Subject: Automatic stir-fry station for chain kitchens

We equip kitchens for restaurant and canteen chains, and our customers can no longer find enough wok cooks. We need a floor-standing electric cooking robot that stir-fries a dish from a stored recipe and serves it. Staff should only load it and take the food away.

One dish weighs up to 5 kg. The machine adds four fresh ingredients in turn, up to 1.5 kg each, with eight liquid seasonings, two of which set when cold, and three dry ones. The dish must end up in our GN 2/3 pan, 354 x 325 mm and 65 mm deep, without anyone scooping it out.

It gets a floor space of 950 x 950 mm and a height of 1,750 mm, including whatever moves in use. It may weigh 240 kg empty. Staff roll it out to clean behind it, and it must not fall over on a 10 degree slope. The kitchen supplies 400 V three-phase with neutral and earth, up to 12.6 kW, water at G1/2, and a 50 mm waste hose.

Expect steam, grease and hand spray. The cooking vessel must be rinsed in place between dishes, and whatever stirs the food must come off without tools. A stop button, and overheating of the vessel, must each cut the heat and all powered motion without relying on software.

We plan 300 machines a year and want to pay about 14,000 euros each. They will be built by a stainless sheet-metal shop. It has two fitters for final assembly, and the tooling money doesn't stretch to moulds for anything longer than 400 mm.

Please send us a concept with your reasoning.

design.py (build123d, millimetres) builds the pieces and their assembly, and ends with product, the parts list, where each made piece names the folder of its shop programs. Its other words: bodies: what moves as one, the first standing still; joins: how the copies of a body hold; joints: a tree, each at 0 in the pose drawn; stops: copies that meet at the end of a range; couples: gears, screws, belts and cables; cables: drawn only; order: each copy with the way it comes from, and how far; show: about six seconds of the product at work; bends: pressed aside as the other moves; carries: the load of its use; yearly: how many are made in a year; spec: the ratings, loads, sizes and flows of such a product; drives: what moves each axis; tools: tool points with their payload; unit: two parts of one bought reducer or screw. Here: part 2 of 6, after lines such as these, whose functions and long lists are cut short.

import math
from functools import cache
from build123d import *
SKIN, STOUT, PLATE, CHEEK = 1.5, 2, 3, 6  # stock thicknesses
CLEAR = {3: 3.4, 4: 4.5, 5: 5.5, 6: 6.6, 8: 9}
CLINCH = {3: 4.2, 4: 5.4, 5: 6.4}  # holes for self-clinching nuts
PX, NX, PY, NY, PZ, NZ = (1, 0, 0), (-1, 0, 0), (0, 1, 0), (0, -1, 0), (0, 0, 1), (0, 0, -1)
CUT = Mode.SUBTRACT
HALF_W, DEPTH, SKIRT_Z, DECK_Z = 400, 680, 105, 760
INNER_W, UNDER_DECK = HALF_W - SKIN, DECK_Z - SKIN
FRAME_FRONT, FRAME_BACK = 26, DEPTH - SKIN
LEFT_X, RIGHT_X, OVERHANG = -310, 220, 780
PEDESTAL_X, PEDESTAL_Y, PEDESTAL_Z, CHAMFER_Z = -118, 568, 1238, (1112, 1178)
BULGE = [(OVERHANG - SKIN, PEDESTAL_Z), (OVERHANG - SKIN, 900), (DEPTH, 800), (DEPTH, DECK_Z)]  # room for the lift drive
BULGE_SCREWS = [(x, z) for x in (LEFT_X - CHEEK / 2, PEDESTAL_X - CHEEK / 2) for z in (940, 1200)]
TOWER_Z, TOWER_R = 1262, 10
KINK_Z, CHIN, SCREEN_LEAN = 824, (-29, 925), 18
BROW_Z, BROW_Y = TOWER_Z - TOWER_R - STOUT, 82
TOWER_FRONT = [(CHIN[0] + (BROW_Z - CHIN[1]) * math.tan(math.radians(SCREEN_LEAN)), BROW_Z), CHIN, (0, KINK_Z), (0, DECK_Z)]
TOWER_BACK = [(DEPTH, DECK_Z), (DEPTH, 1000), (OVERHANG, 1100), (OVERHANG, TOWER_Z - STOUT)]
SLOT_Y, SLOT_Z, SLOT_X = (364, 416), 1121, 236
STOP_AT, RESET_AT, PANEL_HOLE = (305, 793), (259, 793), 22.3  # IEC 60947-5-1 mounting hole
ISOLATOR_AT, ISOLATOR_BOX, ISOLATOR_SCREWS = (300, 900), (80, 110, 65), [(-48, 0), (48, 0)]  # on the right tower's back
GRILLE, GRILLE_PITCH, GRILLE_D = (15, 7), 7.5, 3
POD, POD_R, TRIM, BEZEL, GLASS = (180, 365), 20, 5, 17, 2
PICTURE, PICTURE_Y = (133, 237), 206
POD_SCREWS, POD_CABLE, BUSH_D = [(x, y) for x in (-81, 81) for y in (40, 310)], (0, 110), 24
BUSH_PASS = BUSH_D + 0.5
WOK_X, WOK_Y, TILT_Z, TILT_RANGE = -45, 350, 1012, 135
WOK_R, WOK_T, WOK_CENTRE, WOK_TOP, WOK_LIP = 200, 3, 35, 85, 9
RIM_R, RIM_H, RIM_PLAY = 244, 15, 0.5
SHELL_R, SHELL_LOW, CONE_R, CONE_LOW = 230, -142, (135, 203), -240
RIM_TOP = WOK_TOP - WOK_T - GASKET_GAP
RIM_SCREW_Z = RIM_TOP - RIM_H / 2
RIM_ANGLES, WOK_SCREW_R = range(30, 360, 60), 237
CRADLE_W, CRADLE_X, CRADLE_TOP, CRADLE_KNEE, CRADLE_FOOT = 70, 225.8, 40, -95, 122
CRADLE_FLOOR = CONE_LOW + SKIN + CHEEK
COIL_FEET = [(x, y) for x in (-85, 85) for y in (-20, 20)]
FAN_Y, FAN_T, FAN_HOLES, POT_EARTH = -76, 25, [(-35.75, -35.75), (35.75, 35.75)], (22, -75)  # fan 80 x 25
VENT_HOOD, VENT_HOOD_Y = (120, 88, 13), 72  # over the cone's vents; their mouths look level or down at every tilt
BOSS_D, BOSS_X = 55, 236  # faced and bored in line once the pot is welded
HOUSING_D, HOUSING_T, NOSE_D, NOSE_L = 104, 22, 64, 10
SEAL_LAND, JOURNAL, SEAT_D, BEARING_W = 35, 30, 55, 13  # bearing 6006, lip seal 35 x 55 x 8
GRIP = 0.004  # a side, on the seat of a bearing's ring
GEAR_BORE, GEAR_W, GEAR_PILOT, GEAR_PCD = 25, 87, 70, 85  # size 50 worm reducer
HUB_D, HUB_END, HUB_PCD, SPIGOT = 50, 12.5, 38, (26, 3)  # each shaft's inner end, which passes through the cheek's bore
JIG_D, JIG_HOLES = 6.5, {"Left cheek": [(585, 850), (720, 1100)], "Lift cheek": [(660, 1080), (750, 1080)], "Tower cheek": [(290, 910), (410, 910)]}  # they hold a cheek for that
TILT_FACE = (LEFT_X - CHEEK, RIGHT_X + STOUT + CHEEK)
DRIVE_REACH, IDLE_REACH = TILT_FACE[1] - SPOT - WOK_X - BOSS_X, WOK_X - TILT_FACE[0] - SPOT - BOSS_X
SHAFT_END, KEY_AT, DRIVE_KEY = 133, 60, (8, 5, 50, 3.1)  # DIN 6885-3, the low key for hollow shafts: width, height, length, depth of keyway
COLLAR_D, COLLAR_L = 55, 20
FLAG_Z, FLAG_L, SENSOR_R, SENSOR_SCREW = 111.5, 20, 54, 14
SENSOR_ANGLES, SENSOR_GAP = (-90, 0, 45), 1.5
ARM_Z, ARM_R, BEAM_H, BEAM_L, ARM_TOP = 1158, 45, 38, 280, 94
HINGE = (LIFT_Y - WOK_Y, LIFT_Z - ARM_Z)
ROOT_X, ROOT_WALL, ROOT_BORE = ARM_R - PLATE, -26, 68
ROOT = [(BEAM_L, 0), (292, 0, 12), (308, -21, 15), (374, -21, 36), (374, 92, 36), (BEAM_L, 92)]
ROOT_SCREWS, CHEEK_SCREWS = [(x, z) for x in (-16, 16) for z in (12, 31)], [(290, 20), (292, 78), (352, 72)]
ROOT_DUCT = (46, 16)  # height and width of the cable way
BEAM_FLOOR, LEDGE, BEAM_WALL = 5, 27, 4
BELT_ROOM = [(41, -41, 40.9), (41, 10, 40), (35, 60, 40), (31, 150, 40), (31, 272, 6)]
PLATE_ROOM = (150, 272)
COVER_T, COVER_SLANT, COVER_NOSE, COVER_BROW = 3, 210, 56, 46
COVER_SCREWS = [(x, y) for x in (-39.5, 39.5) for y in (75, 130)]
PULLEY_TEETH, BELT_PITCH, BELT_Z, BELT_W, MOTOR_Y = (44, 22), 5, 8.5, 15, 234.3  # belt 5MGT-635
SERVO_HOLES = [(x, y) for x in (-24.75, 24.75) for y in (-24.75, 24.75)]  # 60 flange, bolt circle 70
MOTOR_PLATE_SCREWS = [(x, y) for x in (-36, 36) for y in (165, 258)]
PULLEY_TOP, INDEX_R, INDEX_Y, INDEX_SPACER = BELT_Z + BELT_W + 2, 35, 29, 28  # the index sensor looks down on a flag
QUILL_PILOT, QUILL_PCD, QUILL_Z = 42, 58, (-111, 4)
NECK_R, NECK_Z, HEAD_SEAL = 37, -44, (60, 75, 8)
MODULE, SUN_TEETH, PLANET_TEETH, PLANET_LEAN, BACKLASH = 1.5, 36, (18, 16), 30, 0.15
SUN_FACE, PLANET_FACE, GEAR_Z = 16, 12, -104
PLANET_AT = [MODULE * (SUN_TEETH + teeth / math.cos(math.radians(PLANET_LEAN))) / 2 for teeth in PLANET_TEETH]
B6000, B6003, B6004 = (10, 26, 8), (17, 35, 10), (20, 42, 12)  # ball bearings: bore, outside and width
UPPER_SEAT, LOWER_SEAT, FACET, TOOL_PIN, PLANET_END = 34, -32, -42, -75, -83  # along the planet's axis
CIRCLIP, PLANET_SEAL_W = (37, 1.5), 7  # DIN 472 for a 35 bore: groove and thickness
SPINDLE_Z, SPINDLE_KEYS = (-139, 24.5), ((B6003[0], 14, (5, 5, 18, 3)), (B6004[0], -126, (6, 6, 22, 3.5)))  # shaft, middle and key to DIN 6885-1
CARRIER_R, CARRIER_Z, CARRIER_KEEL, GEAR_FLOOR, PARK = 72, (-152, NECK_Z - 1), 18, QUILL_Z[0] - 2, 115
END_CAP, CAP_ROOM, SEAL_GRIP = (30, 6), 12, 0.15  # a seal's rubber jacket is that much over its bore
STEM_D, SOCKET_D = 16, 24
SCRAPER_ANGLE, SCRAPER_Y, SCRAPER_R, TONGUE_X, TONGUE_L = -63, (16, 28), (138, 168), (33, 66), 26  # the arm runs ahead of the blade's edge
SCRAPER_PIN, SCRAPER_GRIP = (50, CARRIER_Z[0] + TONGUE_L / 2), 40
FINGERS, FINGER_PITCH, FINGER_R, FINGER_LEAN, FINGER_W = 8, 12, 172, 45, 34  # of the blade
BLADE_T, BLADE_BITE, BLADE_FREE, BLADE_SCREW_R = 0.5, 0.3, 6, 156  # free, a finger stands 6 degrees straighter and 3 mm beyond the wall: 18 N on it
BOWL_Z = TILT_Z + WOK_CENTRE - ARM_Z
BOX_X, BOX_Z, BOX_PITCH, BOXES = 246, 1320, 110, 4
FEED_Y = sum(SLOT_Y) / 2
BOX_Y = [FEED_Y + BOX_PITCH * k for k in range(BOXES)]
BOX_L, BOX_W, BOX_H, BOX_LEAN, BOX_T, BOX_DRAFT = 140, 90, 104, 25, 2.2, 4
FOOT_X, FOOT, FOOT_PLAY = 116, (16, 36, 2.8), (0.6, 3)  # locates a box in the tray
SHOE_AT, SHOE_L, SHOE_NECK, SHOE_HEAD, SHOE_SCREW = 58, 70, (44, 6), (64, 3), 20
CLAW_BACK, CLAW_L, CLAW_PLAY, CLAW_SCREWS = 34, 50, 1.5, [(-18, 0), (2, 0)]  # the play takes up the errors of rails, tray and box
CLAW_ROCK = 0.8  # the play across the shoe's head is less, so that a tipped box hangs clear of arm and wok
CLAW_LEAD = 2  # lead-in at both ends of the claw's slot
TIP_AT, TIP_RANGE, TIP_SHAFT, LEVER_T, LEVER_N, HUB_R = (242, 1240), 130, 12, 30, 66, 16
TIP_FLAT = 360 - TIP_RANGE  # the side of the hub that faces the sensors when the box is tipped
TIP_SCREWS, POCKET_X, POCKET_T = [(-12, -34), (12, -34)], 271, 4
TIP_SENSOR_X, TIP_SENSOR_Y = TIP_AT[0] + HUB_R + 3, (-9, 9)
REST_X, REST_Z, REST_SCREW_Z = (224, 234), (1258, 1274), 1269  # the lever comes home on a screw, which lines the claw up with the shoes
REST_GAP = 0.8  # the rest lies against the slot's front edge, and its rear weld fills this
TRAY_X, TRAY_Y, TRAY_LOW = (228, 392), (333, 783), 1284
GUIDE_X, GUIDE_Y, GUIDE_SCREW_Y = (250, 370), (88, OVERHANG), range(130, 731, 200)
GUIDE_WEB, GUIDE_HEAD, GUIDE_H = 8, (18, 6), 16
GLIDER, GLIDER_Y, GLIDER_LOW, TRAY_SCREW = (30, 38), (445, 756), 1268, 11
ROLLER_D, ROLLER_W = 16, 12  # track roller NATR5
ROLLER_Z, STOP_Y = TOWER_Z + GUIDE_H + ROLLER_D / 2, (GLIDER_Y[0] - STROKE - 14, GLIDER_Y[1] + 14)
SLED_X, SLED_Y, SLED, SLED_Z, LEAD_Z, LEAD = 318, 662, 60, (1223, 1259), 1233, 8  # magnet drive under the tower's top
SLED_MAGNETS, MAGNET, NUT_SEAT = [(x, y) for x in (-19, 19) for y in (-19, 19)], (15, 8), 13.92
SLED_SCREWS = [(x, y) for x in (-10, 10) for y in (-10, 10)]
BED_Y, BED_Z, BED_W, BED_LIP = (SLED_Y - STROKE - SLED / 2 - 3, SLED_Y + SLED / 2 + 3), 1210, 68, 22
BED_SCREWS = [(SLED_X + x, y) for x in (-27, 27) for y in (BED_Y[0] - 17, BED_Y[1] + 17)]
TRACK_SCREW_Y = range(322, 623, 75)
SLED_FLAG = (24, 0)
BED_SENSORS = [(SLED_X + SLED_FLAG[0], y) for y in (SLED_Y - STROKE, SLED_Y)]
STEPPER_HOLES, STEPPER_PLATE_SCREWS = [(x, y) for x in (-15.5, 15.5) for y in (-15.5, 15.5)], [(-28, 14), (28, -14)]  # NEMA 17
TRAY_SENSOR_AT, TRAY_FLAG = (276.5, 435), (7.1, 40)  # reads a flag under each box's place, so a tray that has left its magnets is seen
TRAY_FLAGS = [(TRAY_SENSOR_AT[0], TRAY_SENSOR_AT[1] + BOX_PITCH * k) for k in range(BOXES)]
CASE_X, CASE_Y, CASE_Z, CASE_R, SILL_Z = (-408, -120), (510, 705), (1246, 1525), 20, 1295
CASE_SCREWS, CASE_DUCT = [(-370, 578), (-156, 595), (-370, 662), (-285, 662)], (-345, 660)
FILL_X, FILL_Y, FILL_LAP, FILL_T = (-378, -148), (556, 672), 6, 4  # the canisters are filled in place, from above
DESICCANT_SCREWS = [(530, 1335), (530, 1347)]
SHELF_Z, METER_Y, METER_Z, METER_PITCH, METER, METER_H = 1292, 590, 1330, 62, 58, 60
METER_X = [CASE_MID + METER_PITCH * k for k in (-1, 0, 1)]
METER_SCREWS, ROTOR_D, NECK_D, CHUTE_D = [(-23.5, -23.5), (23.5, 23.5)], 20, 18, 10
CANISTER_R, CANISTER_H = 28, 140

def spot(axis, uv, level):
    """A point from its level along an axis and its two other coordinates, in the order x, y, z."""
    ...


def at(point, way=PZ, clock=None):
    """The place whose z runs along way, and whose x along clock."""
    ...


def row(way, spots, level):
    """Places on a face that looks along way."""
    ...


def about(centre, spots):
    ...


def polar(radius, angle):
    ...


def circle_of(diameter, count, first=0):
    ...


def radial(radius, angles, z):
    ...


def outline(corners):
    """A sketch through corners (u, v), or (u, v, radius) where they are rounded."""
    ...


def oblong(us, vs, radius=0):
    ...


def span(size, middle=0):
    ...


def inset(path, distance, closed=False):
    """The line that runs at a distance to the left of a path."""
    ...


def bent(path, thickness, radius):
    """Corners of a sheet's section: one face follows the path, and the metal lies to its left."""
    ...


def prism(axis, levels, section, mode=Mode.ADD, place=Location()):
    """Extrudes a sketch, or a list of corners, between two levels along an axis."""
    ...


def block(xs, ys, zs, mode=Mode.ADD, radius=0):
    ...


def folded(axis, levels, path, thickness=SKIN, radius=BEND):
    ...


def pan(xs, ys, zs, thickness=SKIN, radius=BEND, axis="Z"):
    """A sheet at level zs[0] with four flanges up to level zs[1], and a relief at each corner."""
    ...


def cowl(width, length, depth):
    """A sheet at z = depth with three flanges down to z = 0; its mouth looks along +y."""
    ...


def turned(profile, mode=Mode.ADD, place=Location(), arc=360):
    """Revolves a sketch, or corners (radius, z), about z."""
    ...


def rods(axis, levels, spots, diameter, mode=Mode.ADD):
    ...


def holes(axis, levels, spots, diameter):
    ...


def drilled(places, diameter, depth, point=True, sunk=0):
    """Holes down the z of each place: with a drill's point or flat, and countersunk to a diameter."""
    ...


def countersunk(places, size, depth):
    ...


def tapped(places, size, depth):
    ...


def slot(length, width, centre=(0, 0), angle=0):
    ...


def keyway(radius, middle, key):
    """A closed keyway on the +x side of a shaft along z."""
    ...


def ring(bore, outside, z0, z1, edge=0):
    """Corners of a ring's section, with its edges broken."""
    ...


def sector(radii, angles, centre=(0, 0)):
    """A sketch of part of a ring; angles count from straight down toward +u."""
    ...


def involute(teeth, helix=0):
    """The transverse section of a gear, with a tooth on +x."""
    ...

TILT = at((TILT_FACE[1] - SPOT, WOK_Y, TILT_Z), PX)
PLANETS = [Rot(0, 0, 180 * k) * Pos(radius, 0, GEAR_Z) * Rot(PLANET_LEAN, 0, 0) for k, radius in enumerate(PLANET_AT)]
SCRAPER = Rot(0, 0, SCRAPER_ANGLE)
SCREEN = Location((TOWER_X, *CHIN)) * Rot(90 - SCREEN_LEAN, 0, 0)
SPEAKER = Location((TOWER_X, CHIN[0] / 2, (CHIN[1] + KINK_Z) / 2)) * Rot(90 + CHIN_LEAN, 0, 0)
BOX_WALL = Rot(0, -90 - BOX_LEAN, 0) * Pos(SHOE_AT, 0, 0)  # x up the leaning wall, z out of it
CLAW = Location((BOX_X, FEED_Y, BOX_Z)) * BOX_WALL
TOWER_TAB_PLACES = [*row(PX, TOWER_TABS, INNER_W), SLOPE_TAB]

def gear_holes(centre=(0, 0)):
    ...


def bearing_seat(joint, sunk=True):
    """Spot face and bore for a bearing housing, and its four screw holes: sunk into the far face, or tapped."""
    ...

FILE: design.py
def make_lift_cover():
    with BuildPart() as cover:
        folded("X", (LEFT_X - CHEEK - 3, PEDESTAL_X + 3), BULGE)
        holes("Y", (BULGE[0][0], OVERHANG), BULGE_SCREWS, CLEAR[3])
    return cover.part


# ================================================================ right tower and screen
GUIDE_SCREWS = [(x, y) for x in GUIDE_X for y in GUIDE_SCREW_Y]
TOWER_SIDE = [*TOWER_FRONT, *TOWER_BACK[:-1], (OVERHANG, TOWER_Z), (BROW_Y, TOWER_Z), (BROW_Y, BROW_Z)]


def make_tower_wall():
    top = (TOWER_Z - STOUT, TOWER_Z)
    with BuildPart() as wall:
        folded("Y", (CHIN[0], OVERHANG), [(INNER_W, TOWER_Z), (RIGHT_X, TOWER_Z), (RIGHT_X, DECK_Z)], STOUT, TOWER_R)
        prism("X", (RIGHT_X, INNER_W), [*TOWER_SIDE[:-2], (BROW_Y, TOWER_Z), (BROW_Y, BROW_Z - 1), (TOWER_FRONT[0][0] - math.tan(math.radians(SCREEN_LEAN)), BROW_Z - 1)][1:], Mode.INTERSECT)
        block((RIGHT_X, SLOT_X), SLOT_Y, (SLOT_Z, TOWER_Z), CUT)
        holes("X", (RIGHT_X, RIGHT_X + STOUT), [(WOK_Y, TILT_Z)], HOUSING_D + 4)
        holes("Z", top, BED_SCREWS, 4)
        holes("Z", top, GUIDE_SCREWS, CLINCH[4])
        holes("Z", top, [TRAY_SENSOR_AT], 8.3)
    return wall.part


def make_tower_cheek():
    with BuildPart() as cheek:
        prism("X", (RIGHT_X + STOUT, TILT_FACE[1]), [(WOK_Y - 110, DECK_Z), (WOK_Y + 110, DECK_Z), (WOK_Y + 65, TILT_Z + 70, 20), (WOK_Y - 65, TILT_Z + 70, 20)])
        bearing_seat(TILT)
        holes("X", (RIGHT_X, TILT_FACE[1]), JIG_HOLES["Tower cheek"], JIG_D)
    return cheek.part


def make_tower_front():
    with BuildPart() as front:
        folded("X", (RIGHT_X + STOUT, INNER_W), TOWER_FRONT)
        holes("Y", (0, SKIN), [STOP_AT, RESET_AT], PANEL_HOLE)
        drilled([SPEAKER * place for place in GridLocations(GRILLE_PITCH, GRILLE_PITCH, *GRILLE).local_locations], GRILLE_D, SKIN, False)
        drilled([SCREEN * Pos(xy) for xy in POD_SCREWS], CLEAR[4], SKIN, False)
        drilled([SCREEN * Pos(POD_CABLE)], BUSH_D, SKIN, False)
    return front.part


def make_tower_back():
    x, z = RIGHT_X + STOUT, TOWER_Z - STOUT
    with BuildPart() as back:
        folded("X", (x, INNER_W), TOWER_BACK)
        prism("Y", (OVERHANG - SKIN, OVERHANG), [(x, z), (x, z - TOWER_R), (x + TOWER_R, z)], CUT)
        holes("Y", (FRAME_BACK, DEPTH), [ISOLATOR_AT], BUSH_D)
        holes("Y", (FRAME_BACK, DEPTH), about(ISOLATOR_AT, ISOLATOR_SCREWS), CLINCH[4])
    return back.part


def make_tower_panel():
    with BuildPart() as panel:
        prism("X", (INNER_W, HALF_W), TOWER_SIDE)
        drilled([place * Pos(0, 0, SKIN) for place in TOWER_TAB_PLACES], CLEAR[4], SKIN, False)
    return panel.part


POD_OUTLINE, POD_ROOM, POD_FLOOR = oblong(span(POD[0]), (0, POD[1]), POD_R), oblong(span(148), span(272, PICTURE_Y), 8), 4


def make_screen_trim():
    with BuildPart() as trim:
        prism("Z", (0, TRIM), POD_OUTLINE)
        holes("Z", (0, TRIM), POD_SCREWS, CLEAR[4])
        holes("Z", (0, TRIM), [POD_CABLE], BUSH_PASS)
    return trim.part


def make_screen_bezel():
    with BuildPart() as bezel:
        prism("Z", (0, BEZEL), POD_OUTLINE)
        prism("Z", (POD_FLOOR, BEZEL), POD_ROOM, CUT)
        holes("Z", (0, POD_FLOOR), [POD_CABLE], BUSH_PASS)
        holes("Z", (0, BEZEL), POD_SCREWS, 4)
    return bezel.part


# ================================================================ wok
WOK_SCREWS = circle_of(2 * WOK_SCREW_R, 6)
HUB_SCREWS = circle_of(HUB_PCD, 6)
WOK_WALL = [(RIM_R, WOK_TOP), (WOK_R, WOK_TOP), (WOK_R, WOK_CENTRE)]


def make_wok():
    with BuildPart() as wok:
        turned(sector((WOK_R, WOK_R + WOK_T), (0, 90), (0, WOK_CENTRE)))
        turned(bent(WOK_WALL, WOK_T, WOK_LIP - WOK_T))
        countersunk(row(PZ, WOK_SCREWS, WOK_TOP), 4, WOK_T)
    return wok.part


def make_rim_ring():  # the hoop is closed on its own shell
    with BuildPart() as rim:
        turned(ring(2 * (SHELL_R + RIM_PLAY), 2 * (RIM_R + RIM_PLAY), RIM_TOP - RIM_H, RIM_TOP))
        tapped(row(PZ, WOK_SCREWS, RIM_TOP), 4, 11)
        drilled(radial(RIM_R + 1, RIM_ANGLES, RIM_SCREW_Z), 5, RIM_R - SHELL_R + 2, False)
    return rim.part


def make_shell():
    with BuildPart() as shell:
        turned(ring(2 * (SHELL_R - SKIN), 2 * SHELL_R, SHELL_LOW, WOK_TOP - WOK_T))
        holes("X", span(2 * SHELL_R + 2), [(0, 0)], BOSS_D + 0.3)
        drilled(radial(SHELL_R + 1, RIM_ANGLES, RIM_SCREW_Z), CLEAR[5], 5, False)
    return shell.part


CONE = [(0, CONE_LOW), (CONE_R[0], CONE_LOW), (CONE_R[1], SHELL_LOW - SKIN), (SHELL_R, SHELL_LOW - SKIN)]
CONE_BEND = 4
VENT_RINGS, VENT_D = ((68, 20), (48, 14), (28, 8)), 8  # 30 m3/h for the coil's 450 W
CONE_VENTS = [xy for y, rings in ((FAN_Y, VENT_RINGS[:2]), (-FAN_Y, VENT_RINGS)) for circle in rings for xy in about((0, y), circle_of(*circle))]


def make_cone():
    zs = (CONE_LOW, CONE_LOW + SKIN)
    with BuildPart() as cone:
        turned(bent(CONE, SKIN, CONE_BEND))
        holes("Z", zs, COIL_FEET, CLEAR[6])
        holes("Z", zs, about((0, FAN_Y), FAN_HOLES), CLINCH[4])
        holes("Z", zs, CONE_VENTS, VENT_D)
    return cone.part


@cache
def make_vent_hood():
    with BuildPart() as hood:
        cowl(*VENT_HOOD)
    return hood.part


def make_cradle():
    low = CONE_LOW + SKIN
    half = [(CRADLE_FOOT, low), (CRADLE_X, CRADLE_KNEE), (CRADLE_X, CRADLE_TOP)]
    with BuildPart() as cradle:
        folded("Y", span(CRADLE_W), [(-x, z) for x, z in half[::-1]] + half, CHEEK, 9)
        holes("X", span(2 * CRADLE_X), [(0, 0)], SPIGOT[0])
        holes("X", span(2 * CRADLE_X), HUB_SCREWS, CLEAR[6])
        holes("X", (-CRADLE_X, CHEEK - CRADLE_X), [POT_EARTH], 4)
        holes("Z", (low, CRADLE_FLOOR), COIL_FEET, CLEAR[6])
        holes("Z", (low, CRADLE_FLOOR), [(0, 0)], 6)
    return cradle.part


BOSS_L = BOSS_X - CRADLE_X


@cache
def make_trunnion_boss():
    with BuildPart() as boss:
        turned(ring(SPIGOT[0] + 0.04, BOSS_D, 0, BOSS_L))
        holes("Z", (0, BOSS_L), HUB_SCREWS, CLEAR[6])
    return boss.part


# ================================================================ tilt and lift joints
LAND_R = SEAL_LAND / 2 - 0.01


def hubbed(reach, bore):
    """The inner end of a shaft: spigot, hub, and the start of the seal's land."""
    back, spigot, hub = -reach - SPIGOT[1], SPIGOT[0] / 2, HUB_D / 2
    return [(bore / 2, back + 1), (bore / 2 + 1, back), (spigot - 0.5, back), (spigot, back + 0.5), (spigot, -reach), (hub - 0.5, -reach), (hub, 0.5 - reach),
            (hub, -HUB_END), (LAND_R, -HUB_END)]


IDLE_SHAFT = [*hubbed(IDLE_REACH, 20), (LAND_R, 22), (LAND_R - 1, 24), (11, 24), (10, 23)]
DRIVE_SHAFT = [*hubbed(DRIVE_REACH, 13), (LAND_R, -1), (LAND_R - 0.5, 0), (JOURNAL / 2, 0), (JOURNAL / 2, 16), (JOURNAL / 2 - 1, 17), (GEAR_BORE / 2 - 0.01, 17),
               (GEAR_BORE / 2 - 0.01, SHAFT_END - 1), (GEAR_BORE / 2 - 1, SHAFT_END), (7.5, SHAFT_END), (6.5, SHAFT_END - 1)]
HOUSING = [(SEAT_D / 2 + 0.5, -NOSE_L), (NOSE_D / 2 - 1, -NOSE_L), (NOSE_D / 2, 1 - NOSE_L), (NOSE_D / 2, 0), (HOUSING_D / 2 - 1, 0), (HOUSING_D / 2, 1),
           (HOUSING_D / 2, HOUSING_T - 1), (HOUSING_D / 2 - 1, HOUSING_T), (GEAR_PILOT / 2 + 0.55, HOUSING_T), (GEAR_PILOT / 2 + 0.05, HOUSING_T - 0.5),
           (GEAR_PILOT / 2 + 0.05, HOUSING_T - 3), (24, HOUSING_T - 3), (24, BEARING_W), (SEAT_D / 2 - GRIP, BEARING_W), (SEAT_D / 2 - GRIP, 0.5 - NOSE_L)]
COLLAR = ring(HUB_D - 0.07, COLLAR_D, -COLLAR_L, 0, 0.7)
IDLE_BUSH = ring(SEAL_LAND + 0.2, SEAT_D + 0.08, 0, BEARING_W, 0.7)
FLAG_HUB, FLAG_SCREW_Z = ring(GEAR_BORE + 0.02, 40, 0, FLAG_L, 0.5), 14


def make_idle_trunnion():
    with BuildPart() as shaft:
        turned(IDLE_SHAFT)
        tapped(row(NZ, HUB_SCREWS, -IDLE_REACH), 6, 18)
    return shaft.part


@cache
def make_drive_shaft():
    with BuildPart() as shaft:
        turned(DRIVE_SHAFT)
        tapped(row(NZ, HUB_SCREWS, -DRIVE_REACH), 6, 18)
        keyway(GEAR_BORE / 2, KEY_AT, DRIVE_KEY)
    return shaft.part


@cache
def make_bearing_housing():
    with BuildPart() as housing:
        turned(HOUSING)
        holes("Z", (0, HOUSING_T), gear_holes(), CLEAR[8])
    return housing.part


@cache
def make_collar():
    with BuildPart() as collar:
        turned(COLLAR)
    return collar.part


def make_idle_bush():  # the idle trunnion floats in it by 2 each way, so only the drive side locates the pot
    with BuildPart() as bush:
        turned(IDLE_BUSH)
    return bush.part


@cache
def make_flag_hub():  # its clamping screw's head passes over the sensors
    with BuildPart() as hub:
        turned(FLAG_HUB)
        holes("X", (0, 21), [(0, FLAG_SCREW_Z)], 6)
    return hub.part


@cache
def make_sensor_plate():
    with BuildPart() as plate:
        prism("Z", span(PLATE), [(-46, -46, 10), (-16, -78, 6), (30, -78, 6), (78, -30, 6), (78, 40, 6), (58, 59, 6), (-46, 59, 14)])
        holes("Z", span(PLATE), [(0, 0)], GEAR_PILOT + 0.4)
        holes("Z", span(PLATE), gear_holes()[1:3], CLEAR[8])
        holes("Z", span(PLATE), [polar(SENSOR_R + SENSOR_SCREW, a) for a in SENSOR_ANGLES], 3)
    return plate.part


# ================================================================ arm and stirrer
BEAM = [(-ARM_R, -ARM_R, ARM_R - 0.1), (ARM_R, -ARM_R, ARM_R - 0.1), (ARM_R, BEAM_L), (-ARM_R, BEAM_L)]
BEAM_ROOM = [*BELT_ROOM, *((-x, y, r) for x, y, r in BELT_ROOM[::-1])]
BEAM_LEDGE = oblong(span(2 * (ARM_R - BEAM_WALL)), PLATE_ROOM, 6)


def make_arm_beam():
    with BuildPart() as beam:
        prism("Z", (0, BEAM_H), BEAM)
        prism("Z", (BEAM_FLOOR, BEAM_H), BEAM_ROOM, CUT)
        prism("Z", (LEDGE, BEAM_H), BEAM_LEDGE, CUT)
        holes("Z", (0, BEAM_FLOOR), [(0, 0)], QUILL_PILOT + 0.04)
        countersunk(row(PZ, circle_of(QUILL_PCD, 4, 45), BEAM_FLOOR), 4, BEAM_FLOOR)
        holes("Z", (0, BEAM_H), COVER_SCREWS, CLEAR[4])
        holes("Z", (0, BEAM_FLOOR), [(0, INDEX_Y + SENSOR_SCREW)], 3)
        tapped(row(PZ, MOTOR_PLATE_SCREWS, LEDGE), 5, 13)
        holes("Y", (PLATE_ROOM[1], BEAM_L), ROOT_SCREWS, CLEAR[6])
    return beam.part


ROOT_WAY = oblong((BEAM_L - 12, HINGE[0] + 6), span(ROOT_DUCT[1], ROOT_DUCT[0]), 7)


def make_arm_root():
    with BuildPart() as root:
        prism("X", span(2 * ROOT_X), ROOT)
        holes("X", (ROOT_WALL, ROOT_X), [HINGE], ROOT_BORE)
        holes("X", (-ROOT_X, ROOT_WALL), [HINGE], SPIGOT[0] + 0.04)
        holes("X", (-ROOT_X, ROOT_WALL), about(HINGE, HUB_SCREWS), CLEAR[6])
        prism("X", (ROOT_X - ROOT_DUCT[1], ROOT_X), ROOT_WAY, CUT)
        tapped(row(NY, ROOT_SCREWS, BEAM_L), 6, 16)
        tapped(row(PX, CHEEK_SCREWS, ROOT_X) + row(NX, CHEEK_SCREWS, -ROOT_X), 3, 10)
    return root.part


PLATE_NOSE = [(COVER_SLANT + 3, BEAM_H + 2), (COVER_SLANT + 3, BEAM_H)]


def arm_side(way):
    prism("X", (way[0] * ROOT_X, way[0] * ARM_R), [*ROOT, *PLATE_NOSE, (BEAM_L, BEAM_H)])
    countersunk(row(way, CHEEK_SCREWS, way[0] * ARM_R), 3, PLATE)


def make_arm_left_plate():
    with BuildPart() as plate:
        arm_side(NX)
        holes("X", (-ARM_R, -ROOT_X), [HINGE], HUB_D + 0.6)
    return plate.part


def make_arm_right_plate():
    with BuildPart() as plate:
        arm_side(PX)
    return plate.part


@cache
def cover_body(wall):
    """The cover's outside, or with a wall its room: round-nosed and drafted, under a roof that slopes to the nose."""
    r, top, edge = ARM_R - wall, ARM_TOP - wall, 9 - wall
    drop = wall / math.cos(math.atan2(ARM_TOP - COVER_NOSE, COVER_BROW + ARM_R))
    slope = (ARM_TOP - COVER_NOSE) / (COVER_BROW + ARM_R)
    with BuildPart() as body:
        extrude(slot(500 + 2 * r, 2 * r, (0, 250), 90).moved(Pos(0, 0, BEAM_H)), ARM_TOP + 2 - BEAM_H, taper=1.5)
        prism("X", span(100), [(-60, COVER_NOSE - 15 * slope - drop), (COVER_BROW + (drop - wall) / slope, top, 40 - wall), (600, top), (600, 120), (-60, 120)], CUT)
        fillet([e for e in body.edges() if e.bounding_box().min.Z > BEAM_H + 1 and any(abs(f.normal_at(e @ 0.5).Z) < 0.1 for f in body.faces() if e in f.edges())], edge)
    return body.part


COVER_CUT = [(COVER_SLANT - 1, BEAM_H), (BEAM_L - 0.5, ARM_TOP - 1.5), (BEAM_L - 0.5, 150), (600, 150), (600, BEAM_H)]


def make_arm_cover():
    with BuildPart() as cover:
        add(cover_body(0))
        add(cover_body(COVER_T), mode=CUT)
        with Locations(*row(PZ, COVER_SCREWS, BEAM_H)):
            Cone(4.2, 5.4, ARM_TOP - COVER_T - BEAM_H + 1, align=(Align.CENTER, Align.CENTER, Align.MIN))
        add(cover_body(0), mode=Mode.INTERSECT)
        prism("X", span(100), COVER_CUT, CUT)
        tapped(row(NZ, COVER_SCREWS, BEAM_H), 4, 16)
    return cover.part


def make_motor_plate():  # its slots tension the belt
    zs = (LEDGE, LEDGE + PLATE)
    with BuildPart() as plate:
        block(span(2 * (ARM_R - BEAM_WALL) - 0.6), (PLATE_ROOM[0] + 3, PLATE_ROOM[1] - 7), zs, radius=4)
        holes("Z", zs, [(0, MOTOR_Y)], 50.2)
        holes("Z", zs, about((0, MOTOR_Y), SERVO_HOLES), CLEAR[5])
        for xy in MOTOR_PLATE_SCREWS:
            prism("Z", zs, slot(8, 5.3, xy, 90), CUT)
    return plate.part


SUN_TIP, QUILL_SEATS = MODULE * (SUN_TEETH + 2) / 2, (B6003[1] / 2 - GRIP, B6004[1] / 2 - GRIP)
SPINDLE_SEATS = (QUILL_Z[1] - B6003[2], QUILL_Z[0] + B6004[2])  # the shoulders of the spindle's two bearings
QUILL_WAIST, HEAD_LAND = (23, NECK_Z - 14), HEAD_SEAL[0] / 2 - 0.01
QUILL = [(QUILL_SEATS[1] + 0.5, QUILL_Z[0]), (SUN_TIP, QUILL_Z[0]), (SUN_TIP, QUILL_Z[0] + SUN_FACE), (QUILL_WAIST[0], QUILL_Z[0] + SUN_FACE), QUILL_WAIST,
         (SUN_TIP, QUILL_WAIST[1]), (HEAD_LAND, QUILL_WAIST[1] + 3), (HEAD_LAND, NECK_Z), (NECK_R - 0.5, NECK_Z), (NECK_R, NECK_Z + 0.5), (NECK_R, 0),
         (QUILL_PILOT / 2, 0), (QUILL_PILOT / 2, QUILL_Z[1] - 0.5), (QUILL_PILOT / 2 - 0.5, QUILL_Z[1]), (QUILL_SEATS[0] + 0.5, QUILL_Z[1]), (QUILL_SEATS[0], QUILL_Z[1] - 0.5),
         (QUILL_SEATS[0], SPINDLE_SEATS[0]), (15.5, SPINDLE_SEATS[0]), (15.5, SPINDLE_SEATS[1]), (QUILL_SEATS[1], SPINDLE_SEATS[1]), (QUILL_SEATS[1], QUILL_Z[0] + 0.5)]
SPINDLE = [(0, SPINDLE_Z[0]), (9.5, SPINDLE_Z[0]), (10, SPINDLE_Z[0] + 0.5), (10, SPINDLE_SEATS[1]), (12, SPINDLE_SEATS[1]), (12, SPINDLE_SEATS[0] - 3), (10.5, SPINDLE_SEATS[0]),
           (8.5, SPINDLE_SEATS[0]), (8.5, SPINDLE_Z[1] - 0.5), (8, SPINDLE_Z[1]), (0, SPINDLE_Z[1])]
CAP_R, SEAL_R, SEAL_Z, HUB_LOW = END_CAP[0] / 2, HEAD_SEAL[1] / 2, CARRIER_Z[1] - HEAD_SEAL[2], CARRIER_Z[0] + CAP_ROOM
CARRIER = [(CAP_R + 0.5, CARRIER_Z[0]), (CARRIER_R - 2, CARRIER_Z[0]), (CARRIER_R, CARRIER_Z[0] + 2), (CARRIER_R, CARRIER_Z[1] - 15), (42, CARRIER_Z[1]),
           (SEAL_R + 0.5, CARRIER_Z[1]), (SEAL_R, CARRIER_Z[1] - 0.5), (SEAL_R, SEAL_Z), (31, SEAL_Z), (31, SEAL_Z - 6), (SUN_TIP + 0.5, SEAL_Z - 8), (SUN_TIP + 0.5, GEAR_FLOOR),
           (10.5, GEAR_FLOOR), (10.01, GEAR_FLOOR - 0.5), (10.01, HUB_LOW), (CAP_R, HUB_LOW), (CAP_R, CARRIER_Z[0] + 0.5)]
CARRIER_KEYWAY = (6.02, 12.8)  # width, and depth from the axis
PLANET_SEATS = (B6000[1] + 0.03, B6003[1] + 0.03)  # for retaining compound, which holds when the carrier is hot
GEAR_ROOM, UPPER_END = PLANET_FACE / 2 + 2, UPPER_SEAT + B6000[2]
JOURNALS = [(bore + 0.01) / 2 for bore, *_ in (B6000, B6003)]  # m5
SOCKET_R, SOCKET_Z = STEM_D / 2 + 0.04, (PLANET_END - 2, FACET - 3)
STEM = [(SOCKET_R + 0.5, SOCKET_Z[1]), (SOCKET_D / 2 - 0.5, SOCKET_Z[1]), (SOCKET_D / 2, SOCKET_Z[1] - 0.5), (SOCKET_D / 2, -92), (STEM_D / 2, -102), (STEM_D / 2, -164.5),
        (STEM_D / 2 - 0.5, -165), (0, -165), (0, SOCKET_Z[0] - 0.6 * SOCKET_R), (SOCKET_R, SOCKET_Z[0]), (SOCKET_R, SOCKET_Z[1] - 0.5)]
PADDLE = [(STEM_D / 2 + 0.1, -165), (STEM_D / 2 + 0.1, -141), (20, -141, 8), (54, -152, 6), (54, -171, 5), (30, -185, 40)]
PADDLE_TIP = (0, -196, 20)


def make_sun_quill():
    with BuildPart() as quill:
        turned(QUILL)
        with BuildPart(mode=CUT):
            rods("Z", (QUILL_Z[0], QUILL_Z[0] + SUN_FACE), [(0, 0)], 2 * SUN_TIP + 2)
            prism("Z", (QUILL_Z[0], QUILL_Z[0] + SUN_FACE), involute(SUN_TEETH), CUT)
        tapped(row(PZ, circle_of(QUILL_PCD, 4, 45), 0), 4, 12)
    return quill.part


def make_spindle():
    with BuildPart() as spindle:
        turned(SPINDLE)
        for diameter, middle, size in SPINDLE_KEYS:
            keyway(diameter / 2, middle, size)
        tapped([at((0, 0, SPINDLE_Z[1])), at((0, 0, SPINDLE_Z[0]), NZ)], 6, 18)
    return spindle.part


def make_end_washer():
    with BuildPart() as washer:
        turned(ring(CLEAR[6], END_CAP[0] - 2, 0, STOUT))
    return washer.part


def make_index_flag():  # also holds the pulley on the spindle
    with BuildPart() as flag:
        prism("Z", (0, CHEEK), [(-13, -13, 12), (8, -13, 20), (INDEX_R, -5, 3), (INDEX_R, 5, 3), (8, 13, 20), (-13, 13, 12)])
        holes("Z", (0, CHEEK), [(0, 0)], CLEAR[6])
    return flag.part


def facet(radius):
    """The flat that a planet's seal lies flush with, in the planet's own place."""
    return oblong((CARRIER_KEEL - radius, 45), (-48, 70))


SLOT_W = SCRAPER_Y[1] - SCRAPER_Y[0] + 0.4
TONGUE_SLOT = slot(60 + SLOT_W, SLOT_W, (TONGUE_X[0] + 30, sum(SCRAPER_Y) / 2))
PIN_Y = span(SCRAPER_GRIP, sum(SCRAPER_Y) / 2)


def make_carrier():  # the gear case, in one piece
    with BuildPart() as carrier:
        turned(CARRIER)
        block((0, CARRIER_KEYWAY[1]), span(CARRIER_KEYWAY[0]), (HUB_LOW, GEAR_FLOOR), CUT)
        for place, radius in zip(PLANETS, PLANET_AT):
            prism("Z", (FACET - 40, FACET), facet(radius), CUT, place)
            turned([(0, FACET), (PLANET_SEATS[1] / 2, FACET), (PLANET_SEATS[1] / 2, GEAR_ROOM), (PLANET_SEATS[0] / 2, GEAR_ROOM), (PLANET_SEATS[0] / 2, UPPER_END),
                    (10, UPPER_END), (10, UPPER_END + 2), (0, UPPER_END + 2)], CUT, place)
            drilled([place * Pos(0, 0, LOWER_SEAT)], CIRCLIP[0], CIRCLIP[1] + 0.1, False)
        prism("Z", (CARRIER_Z[0], CARRIER_Z[0] + TONGUE_L), TONGUE_SLOT, CUT, SCRAPER)
        drilled([SCRAPER * at(spot("Y", SCRAPER_PIN, PIN_Y[1]), PY)], 8.1, SCRAPER_GRIP, False)
        drilled([SCRAPER * at(spot("Y", SCRAPER_PIN, y), way) for y, way in zip(PIN_Y, (PY, NY))], 14, CARRIER_R, False)
    return carrier.part

def planet_shaft(teeth):
    """Corners of a planet before its teeth are cut."""
    tip, half, end = MODULE * (teeth / math.cos(math.radians(PLANET_LEAN)) + 2) / 2, PLANET_FACE / 2, STEM_D / 2 - 0.01
    (upper, lower), shoulder = JOURNALS, LOWER_SEAT + B6003[2]
    return [(0, PLANET_END), (end - 1, PLANET_END), (end, PLANET_END + 1), (end, FACET - 2.5), (lower, FACET - 1), (lower, shoulder), (10.5, shoulder), (10.5, -half),
            (tip, -half), (tip, half), (6.5, half), (6.5, UPPER_SEAT), (upper, UPPER_SEAT), (upper, UPPER_END - 0.5), (upper - 0.5, UPPER_END), (0, UPPER_END)]


def planet(teeth):
    twist = -math.degrees(PLANET_FACE * math.sin(math.radians(PLANET_LEAN)) / (MODULE * teeth / 2))  # left-handed, so that the shaft leans against a spur sun
    section = involute(teeth, PLANET_LEAN).face().moved(Pos(0, 0, -PLANET_FACE / 2) * Rot(0, 0, -twist / 2))
    with BuildPart() as gear:
        turned([*planet_shaft(teeth)[:8], *planet_shaft(teeth)[10:]])
        add(Solid.extrude_linear_with_rotation(section, (0, 0, -PLANET_FACE / 2), (0, 0, PLANET_FACE), twist))
        holes("Y", span(SOCKET_D), [(0, TOOL_PIN)], 6.1)
    return gear.part


def make_slow_planet():
    return planet(PLANET_TEETH[0])


def make_fast_planet():
    return planet(PLANET_TEETH[1])


@cache
def make_tool_stem():  # comes off with its paddle for washing, by a ball-lock pin
    with BuildPart() as stem:
        turned(STEM)
        holes("Y", span(SOCKET_D), [(0, TOOL_PIN)], 6.1)
    return stem.part


@cache
def make_paddle():
    with BuildPart() as paddle:
        prism("Y", span(PLATE), [*PADDLE, PADDLE_TIP, *((-x, *rest) for x, *rest in PADDLE[::-1])])
    return paddle.part


BLADE_ARC = (-FINGER_PITCH / 2, FINGER_PITCH * (FINGERS - 0.5))
FINGER_ANGLES = [FINGER_PITCH * k - 90 for k in range(FINGERS)]
BLADE_SCREWS = about((0, BOWL_Z), [polar(BLADE_SCREW_R, a) for a in FINGER_ANGLES])


def make_scraper():  # its tongue is pinned in the carrier's slot, and comes out for washing; 115 MPa in a jam at the drive's peak
    (x0, x1), low, top = TONGUE_X, CARRIER_Z[0], CARRIER_Z[0] + TONGUE_L
    with BuildPart() as scraper:
        prism("Y", SCRAPER_Y, [(x0, top), (x0, low - 35, 30), (56, BOWL_Z - 142), (120, BOWL_Z - 92), (x1, low - 6, 10), (x1, top)])
        prism("Y", SCRAPER_Y, sector(SCRAPER_R, BLADE_ARC, (0, BOWL_Z)))
        holes("Y", SCRAPER_Y, BLADE_SCREWS, 4)
        holes("Y", SCRAPER_Y, [SCRAPER_PIN], 8.1)
    return scraper.part


def make_scraper_blade():  # eight trailing spring fingers wipe the wall, follow its errors by 2.5 each way, and lift over a bone
    lean, half, root, neck = math.radians(FINGER_LEAN), math.radians(FINGER_PITCH / 2), FINGER_R - 5, 5
    along, across = SCRAPER_Y[1] * math.sin(lean) - FINGER_R * math.cos(lean), SCRAPER_Y[1] * math.cos(lean) + FINGER_R * math.sin(lean) + BLADE_T
    edge = math.sqrt((WOK_R + BLADE_BITE) ** 2 - across ** 2)  # the circle in which a finger's plane meets the bowl
    tip = WOK_R * math.sin(half) - 0.4
    with BuildSketch() as finger:
        add(outline([(neck, -FINGER_W / 2), (along + edge, -tip), (along + edge, tip), (neck, FINGER_W / 2)]))
        with Locations((along, 0)):
            Circle(edge, mode=Mode.INTERSECT)
    corners = [BLADE_ARC[0] + FINGER_PITCH * k - 90 for k in range(FINGERS + 1)]
    with BuildPart() as blade:
        prism("Y", (SCRAPER_Y[1], SCRAPER_Y[1] + BLADE_T), about((0, BOWL_Z), [*(polar(root / math.cos(half), a) for a in corners), *(polar(144, a) for a in corners[::-1])]))
        for x, z in (polar(1, a) for a in FINGER_ANGLES):
            place = at((0, SCRAPER_Y[1], BOWL_Z), PY, (x, 0, z))
            prism("Y", span(FINGER_W), bent([(root - 1, 0), (FINGER_R, 0), *about((FINGER_R, 0), [polar(neck, -FINGER_LEAN)])], BLADE_T, 5 * BLADE_T), place=place)
            prism("Z", (0, BLADE_T), finger.sketch, place=place * Pos(FINGER_R, 0, 0) * Rot(0, FINGER_LEAN, 0))
        holes("Y", (SCRAPER_Y[1], SCRAPER_Y[1] + BLADE_T), BLADE_SCREWS, CLEAR[4])
    return blade.part


# ================================================================ feeder
GUIDE = [(10, 0), (10, 3), (GUIDE_WEB / 2, 4), (GUIDE_WEB / 2, GUIDE_H - GUIDE_HEAD[1]), (GUIDE_HEAD[0] / 2, GUIDE_H - GUIDE_HEAD[1]), (GUIDE_HEAD[0] / 2, GUIDE_H)]
GUIDE += [(-x, z) for x, z in GUIDE[::-1]]
SHOE = [(0, SHOE_NECK[0] / 2), (SHOE_NECK[1], SHOE_NECK[0] / 2), (SHOE_NECK[1], SHOE_HEAD[0] / 2), (SHOE_NECK[1] + SHOE_HEAD[1], SHOE_HEAD[0] / 2)]
SHOE = [(x, z) for z, x in SHOE] + [(-x, z) for z, x in SHOE[::-1]]
JAW_X, JAW_Z = SHOE_HEAD[0] / 2 + CLAW_PLAY, (SHOE_NECK[1] - CLAW_ROCK, SHOE_NECK[1] + SHOE_HEAD[1] + CLAW_ROCK)
JAW = [(JAW_X, JAW_Z[1]), (JAW_X, JAW_Z[0]), (25, JAW_Z[0]), (25, CLAW_PLAY), (JAW_X + 3, CLAW_PLAY), (JAW_X + 3, 13), (26, CLAW_BACK)]
JAW += [(-x, z) for x, z in JAW[::-1]]
TRAY_UNDER, GLIDE_PLAY = BOX_Z - PLATE, 0.8
ROLLER_ROOM = (ROLLER_W + 0.1, ROLLER_Z + ROLLER_D / 2 + 1.5 - GLIDER_LOW)
HEAD_ROOM = span(GUIDE_HEAD[1] + 2 * GLIDE_PLAY, TOWER_Z + GUIDE_H - GUIDE_HEAD[1] / 2 - GLIDER_LOW)
TRAY_SCREWS = [(x, y + side * TRAY_SCREW) for x, y in [*((x, y) for x in GUIDE_X for y in GLIDER_Y), (SLED_X, SLED_Y)] for side in (-1, 1)]


@cache
def make_guide_rail():
    with BuildPart() as rail:
        prism("Y", GUIDE_Y, GUIDE)
        countersunk(row(PZ, [(0, y) for y in GUIDE_SCREW_Y], GUIDE_H), 4, GUIDE_H)
        tapped(row(PZ, [(0, y) for y in STOP_Y], GUIDE_H), 4, 11)
    return rail.part


@cache
def make_glider():  # its roller carries the tray, its lips keep it on the rail
    head = TRAY_UNDER - GLIDER_LOW
    with BuildPart() as glider:
        block(span(GLIDER[0]), span(GLIDER[1]), (0, head))
        block(span(ROLLER_ROOM[0]), span(GLIDER[1]), (0, ROLLER_ROOM[1]), CUT)
        block(span(GUIDE_HEAD[0] + GLIDE_PLAY), span(GLIDER[1]), HEAD_ROOM, CUT)
        holes("X", span(GLIDER[0]), [(0, ROLLER_Z - GLIDER_LOW)], 5.1)
        tapped(row(PZ, [(0, -TRAY_SCREW), (0, TRAY_SCREW)], head), 3, 13)
    return glider.part


def make_box_tray():
    with BuildPart() as tray:
        pan(TRAY_X, TRAY_Y, (BOX_Z, TRAY_LOW), PLATE, 4)
        for y in BOX_Y:
            block(span(FOOT[0] + FOOT_PLAY[0], BOX_X + FOOT_X), span(FOOT[1] + FOOT_PLAY[1], y), (TRAY_UNDER, BOX_Z), CUT)
        countersunk(row(PZ, TRAY_SCREWS, BOX_Z), 3, PLATE)
        holes("Z", (TRAY_UNDER, BOX_Z), TRAY_FLAGS, TRAY_FLAG[0])
    return tray.part


def make_magnet_block():
    height = TRAY_UNDER - TOWER_Z - 1
    with BuildPart() as holder:
        block(span(SLED), span(SLED), (0, height))
        drilled(row(NZ, SLED_MAGNETS, 0), MAGNET[0] + 0.1, MAGNET[1], False)
        tapped(row(PZ, [(0, -TRAY_SCREW), (0, TRAY_SCREW)], height), 3, 13)
    return holder.part


def make_sled():
    height, lead = SLED_Z[1] - SLED_Z[0], LEAD_Z - SLED_Z[0]
    with BuildPart() as sled:
        block(span(SLED), span(SLED), (0, height))
        drilled(row(PZ, SLED_MAGNETS, height), MAGNET[0] + 0.1, MAGNET[1], False)
        drilled(row(PZ, SLED_SCREWS, height), 6, height - 22, False)
        holes("Z", (0, height), SLED_SCREWS, CLEAR[3])
        holes("Y", span(SLED), [(0, lead)], 10)
        drilled(row(PY, [(0, lead)], SLED / 2), NUT_SEAT, 16, False)
        tapped(row(NZ, [SLED_FLAG], 0), 6, 12)
    return sled.part


def make_feeder_bed():
    (y0, y1), top, low = (BED_Y[0] - PLATE, BED_Y[1] + PLATE), TOWER_Z - STOUT - PLATE, BED_Z - PLATE
    with BuildPart() as bed:
        folded("X", span(BED_W, SLED_X), [(y0 - BED_LIP, top), (y0, top), (y0, low), (y1, low), (y1, top), (y1 + BED_LIP, top)], PLATE, PLATE)
        holes("Z", (top, top + PLATE), BED_SCREWS, CLEAR[4])
        holes("Z", (low, BED_Z), [*((SLED_X, y) for y in TRACK_SCREW_Y), *((x, y + SENSOR_SCREW) for x, y in BED_SENSORS)], 3)
        holes("Y", (BED_Y[1], y1), [(SLED_X, LEAD_Z)], 22.2)
        holes("Y", (BED_Y[1], y1), about((SLED_X, LEAD_Z), STEPPER_PLATE_SCREWS), 3)
        holes("Y", (y0, BED_Y[0]), [(SLED_X, LEAD_Z)], 8)
    return bed.part


def make_stepper_plate():  # screwed to the motor's face first, then to the bed
    with BuildPart() as plate:
        block(span(BED_W), span(42), (0, PLATE), radius=2)
        holes("Z", (0, PLATE), [(0, 0)], 22.2)
        holes("Z", (0, PLATE), STEPPER_PLATE_SCREWS, CLEAR[3])
        countersunk(row(PZ, STEPPER_HOLES, PLATE), 3, PLATE)
    return plate.part


def box_body(wall):
    """The box's outside, or with a wall its room."""
    lean = math.radians(BOX_LEAN)
    with BuildPart() as body:
        loft([outline(oblong((-z * math.tan(lean) + wall / math.cos(lean), BOX_L + BOX_DRAFT * z / BOX_H - wall),
                             span(BOX_W + 2 * BOX_DRAFT * z / BOX_H - 2 * wall), 9 - wall)).moved(Pos(0, 0, z)) for z in (wall, BOX_H)], ruled=True)
        fillet(body.edges().group_by(Axis.Z)[0], 5 - wall)
    return body.part


@cache
def make_box():
    lip, side, back = BOX_H - 3, BOX_W / 2 + BOX_DRAFT, BOX_L + BOX_DRAFT
    ribs = [at((x, way * BOX_W / 2, 0), PZ, (0, way, 0)) for x in range(12, 125, 14) for way in (-1, 1)] + [at((BOX_L, y, 0)) for y in range(-28, 29, 14)]
    with BuildPart() as rib:
        loft([outline(oblong((-0.8, 1.2), span(1.4))).moved(Pos(0, 0, 8)), outline(oblong((BOX_DRAFT - 1, BOX_DRAFT + 2.6), span(3.4))).moved(Pos(0, 0, lip + 0.5))], ruled=True)
    with BuildPart() as box:
        add(box_body(0))
        block((-BOX_H * math.tan(math.radians(BOX_LEAN)) - 3, back + 3), span(2 * side + 6), (lip, BOX_H), radius=12)
        with Locations(*ribs):
            add(rib.part)
        for y in (1 - FOOT[1] / 2, 0, FOOT[1] / 2 - 1):
            prism("Y", span(2, y), about((FOOT_X, 0), [(-FOOT[0] / 2, 0), (-4, -FOOT[2]), (4, -FOOT[2]), (FOOT[0] / 2, 0)]))
        add(box_body(BOX_T), mode=CUT)
        drilled([BOX_WALL * Pos(0, y, 1) for y in (-SHOE_SCREW, SHOE_SCREW)], CLEAR[4], BOX_T + 2, False)
    return box.part


@cache
def make_box_shoe():
    with BuildPart() as shoe:
        prism("Y", span(SHOE_L), SHOE)
        holes("Z", (0, SHOE_NECK[1] + SHOE_HEAD[1]), [(0, -SHOE_SCREW), (0, SHOE_SCREW)], 4)
    return shoe.part


CLAW_MOUTH = (JAW_Z[1] - JAW_Z[0]) / 2 + CLAW_LEAD
CLAW_RUN = JAW_X + CLAW_LEAD - CLAW_MOUTH


def make_claw():
    with BuildPart() as claw:
        prism("Y", span(CLAW_L), JAW)
        for end in (at((0, way[1] * CLAW_L / 2, sum(JAW_Z) / 2), way) for way in (NY, PY)):
            prism("X", span(2 * CLAW_RUN), [(-CLAW_MOUTH, 0), (0, -CLAW_MOUTH), (CLAW_MOUTH, 0)], CUT, end)
            for x in (-CLAW_RUN, CLAW_RUN):
                turned([(0, 0), (0, -CLAW_MOUTH), (CLAW_MOUTH, 0)], CUT, end * Pos(x, 0, 0))
        tapped(row(PZ, CLAW_SCREWS, CLAW_BACK), 6, 17)
    return claw.part


def on_wall(up, out, radius):
    """A corner of the lever, from its place up the box's wall and out of it."""
    point = (CLAW * Pos(up - SHOE_AT, 0, out)).position
    return (point.X - TIP_AT[0], point.Z - TIP_AT[1], radius)


LEVER_KNEE, LEVER_HEEL = about(polar(HUB_R, TIP_FLAT), [polar(45, TIP_FLAT - 90)])[0], (-HUB_R * math.tan(math.radians(270 - TIP_FLAT) / 2), -HUB_R)
LEVER_BACK = on_wall(-5, CLAW_BACK, 20)
LEVER = [on_wall(85, CLAW_BACK, 3), on_wall(70, LEVER_N, 5), on_wall(2, LEVER_N, 30), (*LEVER_KNEE, 25), (*LEVER_HEEL, 15), (HUB_R, -HUB_R, 15),
         (HUB_R, HUB_R, 15), (LEVER_BACK[0], HUB_R, 8), LEVER_BACK]  # its top corner is cut back, to clear the wok's rim at full tip
LEVER_AT = Location((TIP_AT[0], FEED_Y, TIP_AT[1]))
LEVER_SCREWS = [LEVER_AT.inverse() * CLAW * Pos(x, y, LEVER_N) for x, y in CLAW_SCREWS]
LEVER_GRUB = at((0, 0, 0), (polar(1, TIP_FLAT)[0], 0, polar(1, TIP_FLAT)[1]), PY)
LEVER_FLAGS = [side * Pos(y, 0, HUB_R) for side, y in zip((at((0, 0, 0), PX), LEVER_GRUB), TIP_SENSOR_Y)]  # screw heads for the two sensors


def make_lever():
    with BuildPart() as lever:
        prism("Y", span(LEVER_T), LEVER)
        holes("Y", span(LEVER_T), [(0, 0)], TIP_SHAFT + 0.02)
        drilled(LEVER_SCREWS, CLEAR[6], LEVER_N - CLAW_BACK, False)
        drilled(LEVER_SCREWS, 11, 10, False)
        drilled([LEVER_GRUB * Pos(0, 0, 20)], 6, 20, False)
        tapped(LEVER_FLAGS, 4, 8.4)
    return lever.part


def make_lever_rest():
    with BuildPart() as rest:
        block(REST_X, (SLOT_Y[0], SLOT_Y[1] - REST_GAP), REST_Z)
        holes("X", REST_X, [(FEED_Y, REST_SCREW_Z)], 5)
    return rest.part


def make_lever_pocket():
    x, top, (y0, y1) = RIGHT_X + STOUT, TOWER_Z - STOUT, (SLOT_Y[0] - POCKET_T, SLOT_Y[1] + POCKET_T)
    with BuildPart() as pocket:
        folded("Z", (SLOT_Z, top), [(x, y0), (POCKET_X, y0), (POCKET_X, y1), (x, y1)], POCKET_T, POCKET_T)
        prism("Y", (y0, y1), [(x, top), (x, top - TOWER_R), (x + TOWER_R, top)], CUT)
        holes("Y", (y0, SLOT_Y[0]), [TIP_AT], TIP_SHAFT + 2)
        holes("Y", (SLOT_Y[1], y1), [TIP_AT], TIP_SHAFT + 2)
        holes("Y", (SLOT_Y[1], y1), about(TIP_AT, TIP_SCREWS), 4)
        holes("X", (POCKET_X - POCKET_T, POCKET_X), [(FEED_Y + y, TIP_AT[1]) for y in TIP_SENSOR_Y], 8.3)
    return pocket.part


def make_pocket_floor():
    with BuildPart() as floor:
        block((RIGHT_X + STOUT, POCKET_X), (SLOT_Y[0] - POCKET_T, SLOT_Y[1] + POCKET_T), (SLOT_Z - PLATE, SLOT_Z))
    return floor.part


# ================================================================ dry dispenser
CASE_ROOM = ((CASE_X[0] + SKIN, CASE_X[1] - SKIN), (CASE_Z[0] + SKIN, CASE_Z[1] - SKIN))
SHELF_SCREWS = [xy for x in METER_X for xy in about((x, METER_Y), METER_SCREWS)]
ROTOR = [(0, -METER / 2 - 9), (5.5, -METER / 2 - 9), (6.5, -METER / 2 - 8), (6.5, -METER / 2), (9.5, -METER / 2), (ROTOR_D / 2 - 0.04, 0.5 - METER / 2),
         (ROTOR_D / 2 - 0.04, METER / 2 - 1), (9.5, METER / 2 - 0.5), (3.02, METER / 2 - 0.5), (3.02, METER / 2 - 16), (0, METER / 2 - 17.8)]
GROOVES, GROOVE, GRUB_AT = 4, (8, 10, 3.5), 8  # width, length and depth: a quarter of a gram of salt each
CANISTER = [(CANISTER_R - 2.4, 0), (CANISTER_R, CANISTER_H), (CANISTER_R - 1.8, CANISTER_H), (CANISTER_R - 3.7, 35), (7.1, 8), (6.9, -7), (8.8, -7), (8.95, 7.4), (23.4, 30.2), (24, 0)]
LID = [(0, 10), (5.5, 10), (6, 0), (CANISTER_R + 0.2, 0), (CANISTER_R + 0.4, -12), (CANISTER_R + 2.2, -12), (CANISTER_R + 2, 2, 2.5), (8, 2, 1), (7.5, 12, 2), (0, 12)]
FILL_PLUG, FILL_TOP = [(*p, 10) for p in inset(oblong(FILL_X, FILL_Y), 0.5, True)], [(*p, 16) for p in inset(oblong(FILL_X, FILL_Y), -FILL_LAP, True)]
FILL_GRIP = slot(70, 18, (sum(FILL_X) / 2, FILL_Y[0] + 20))


def make_case_top():
    with BuildPart() as top:
        folded("Y", CASE_Y, [(CASE_X[1], SILL_Z), (CASE_X[1], CASE_Z[1]), (CASE_X[0], CASE_Z[1]), (CASE_X[0], SILL_Z)], SKIN, CASE_R)
        block(FILL_X, FILL_Y, (CASE_ROOM[1][1], CASE_Z[1]), CUT, 10)
        holes("X", (CASE_X[0], CASE_ROOM[0][0]), DESICCANT_SCREWS, CLEAR[3])
    return top.part


def make_fill_lid():
    with BuildPart() as lid:
        prism("Z", (0, FILL_T), FILL_TOP)
        prism("Z", (-FILL_T, 0), FILL_PLUG)
        prism("Z", (-2, FILL_T), FILL_GRIP, CUT)
    return lid.part


def make_case_bottom():
    zs = (CASE_Z[0], CASE_Z[0] + SKIN)
    with BuildPart() as bottom:
        folded("Y", CASE_Y, [(CASE_X[0], SILL_Z), (CASE_X[0], CASE_Z[0]), (CASE_X[1], CASE_Z[0]), (CASE_X[1], SILL_Z)], SKIN, CASE_R)
        holes("Z", zs, CASE_SCREWS, CLEAR[5])
        holes("Z", zs, [CASE_DUCT], BUSH_PASS)
    return bottom.part
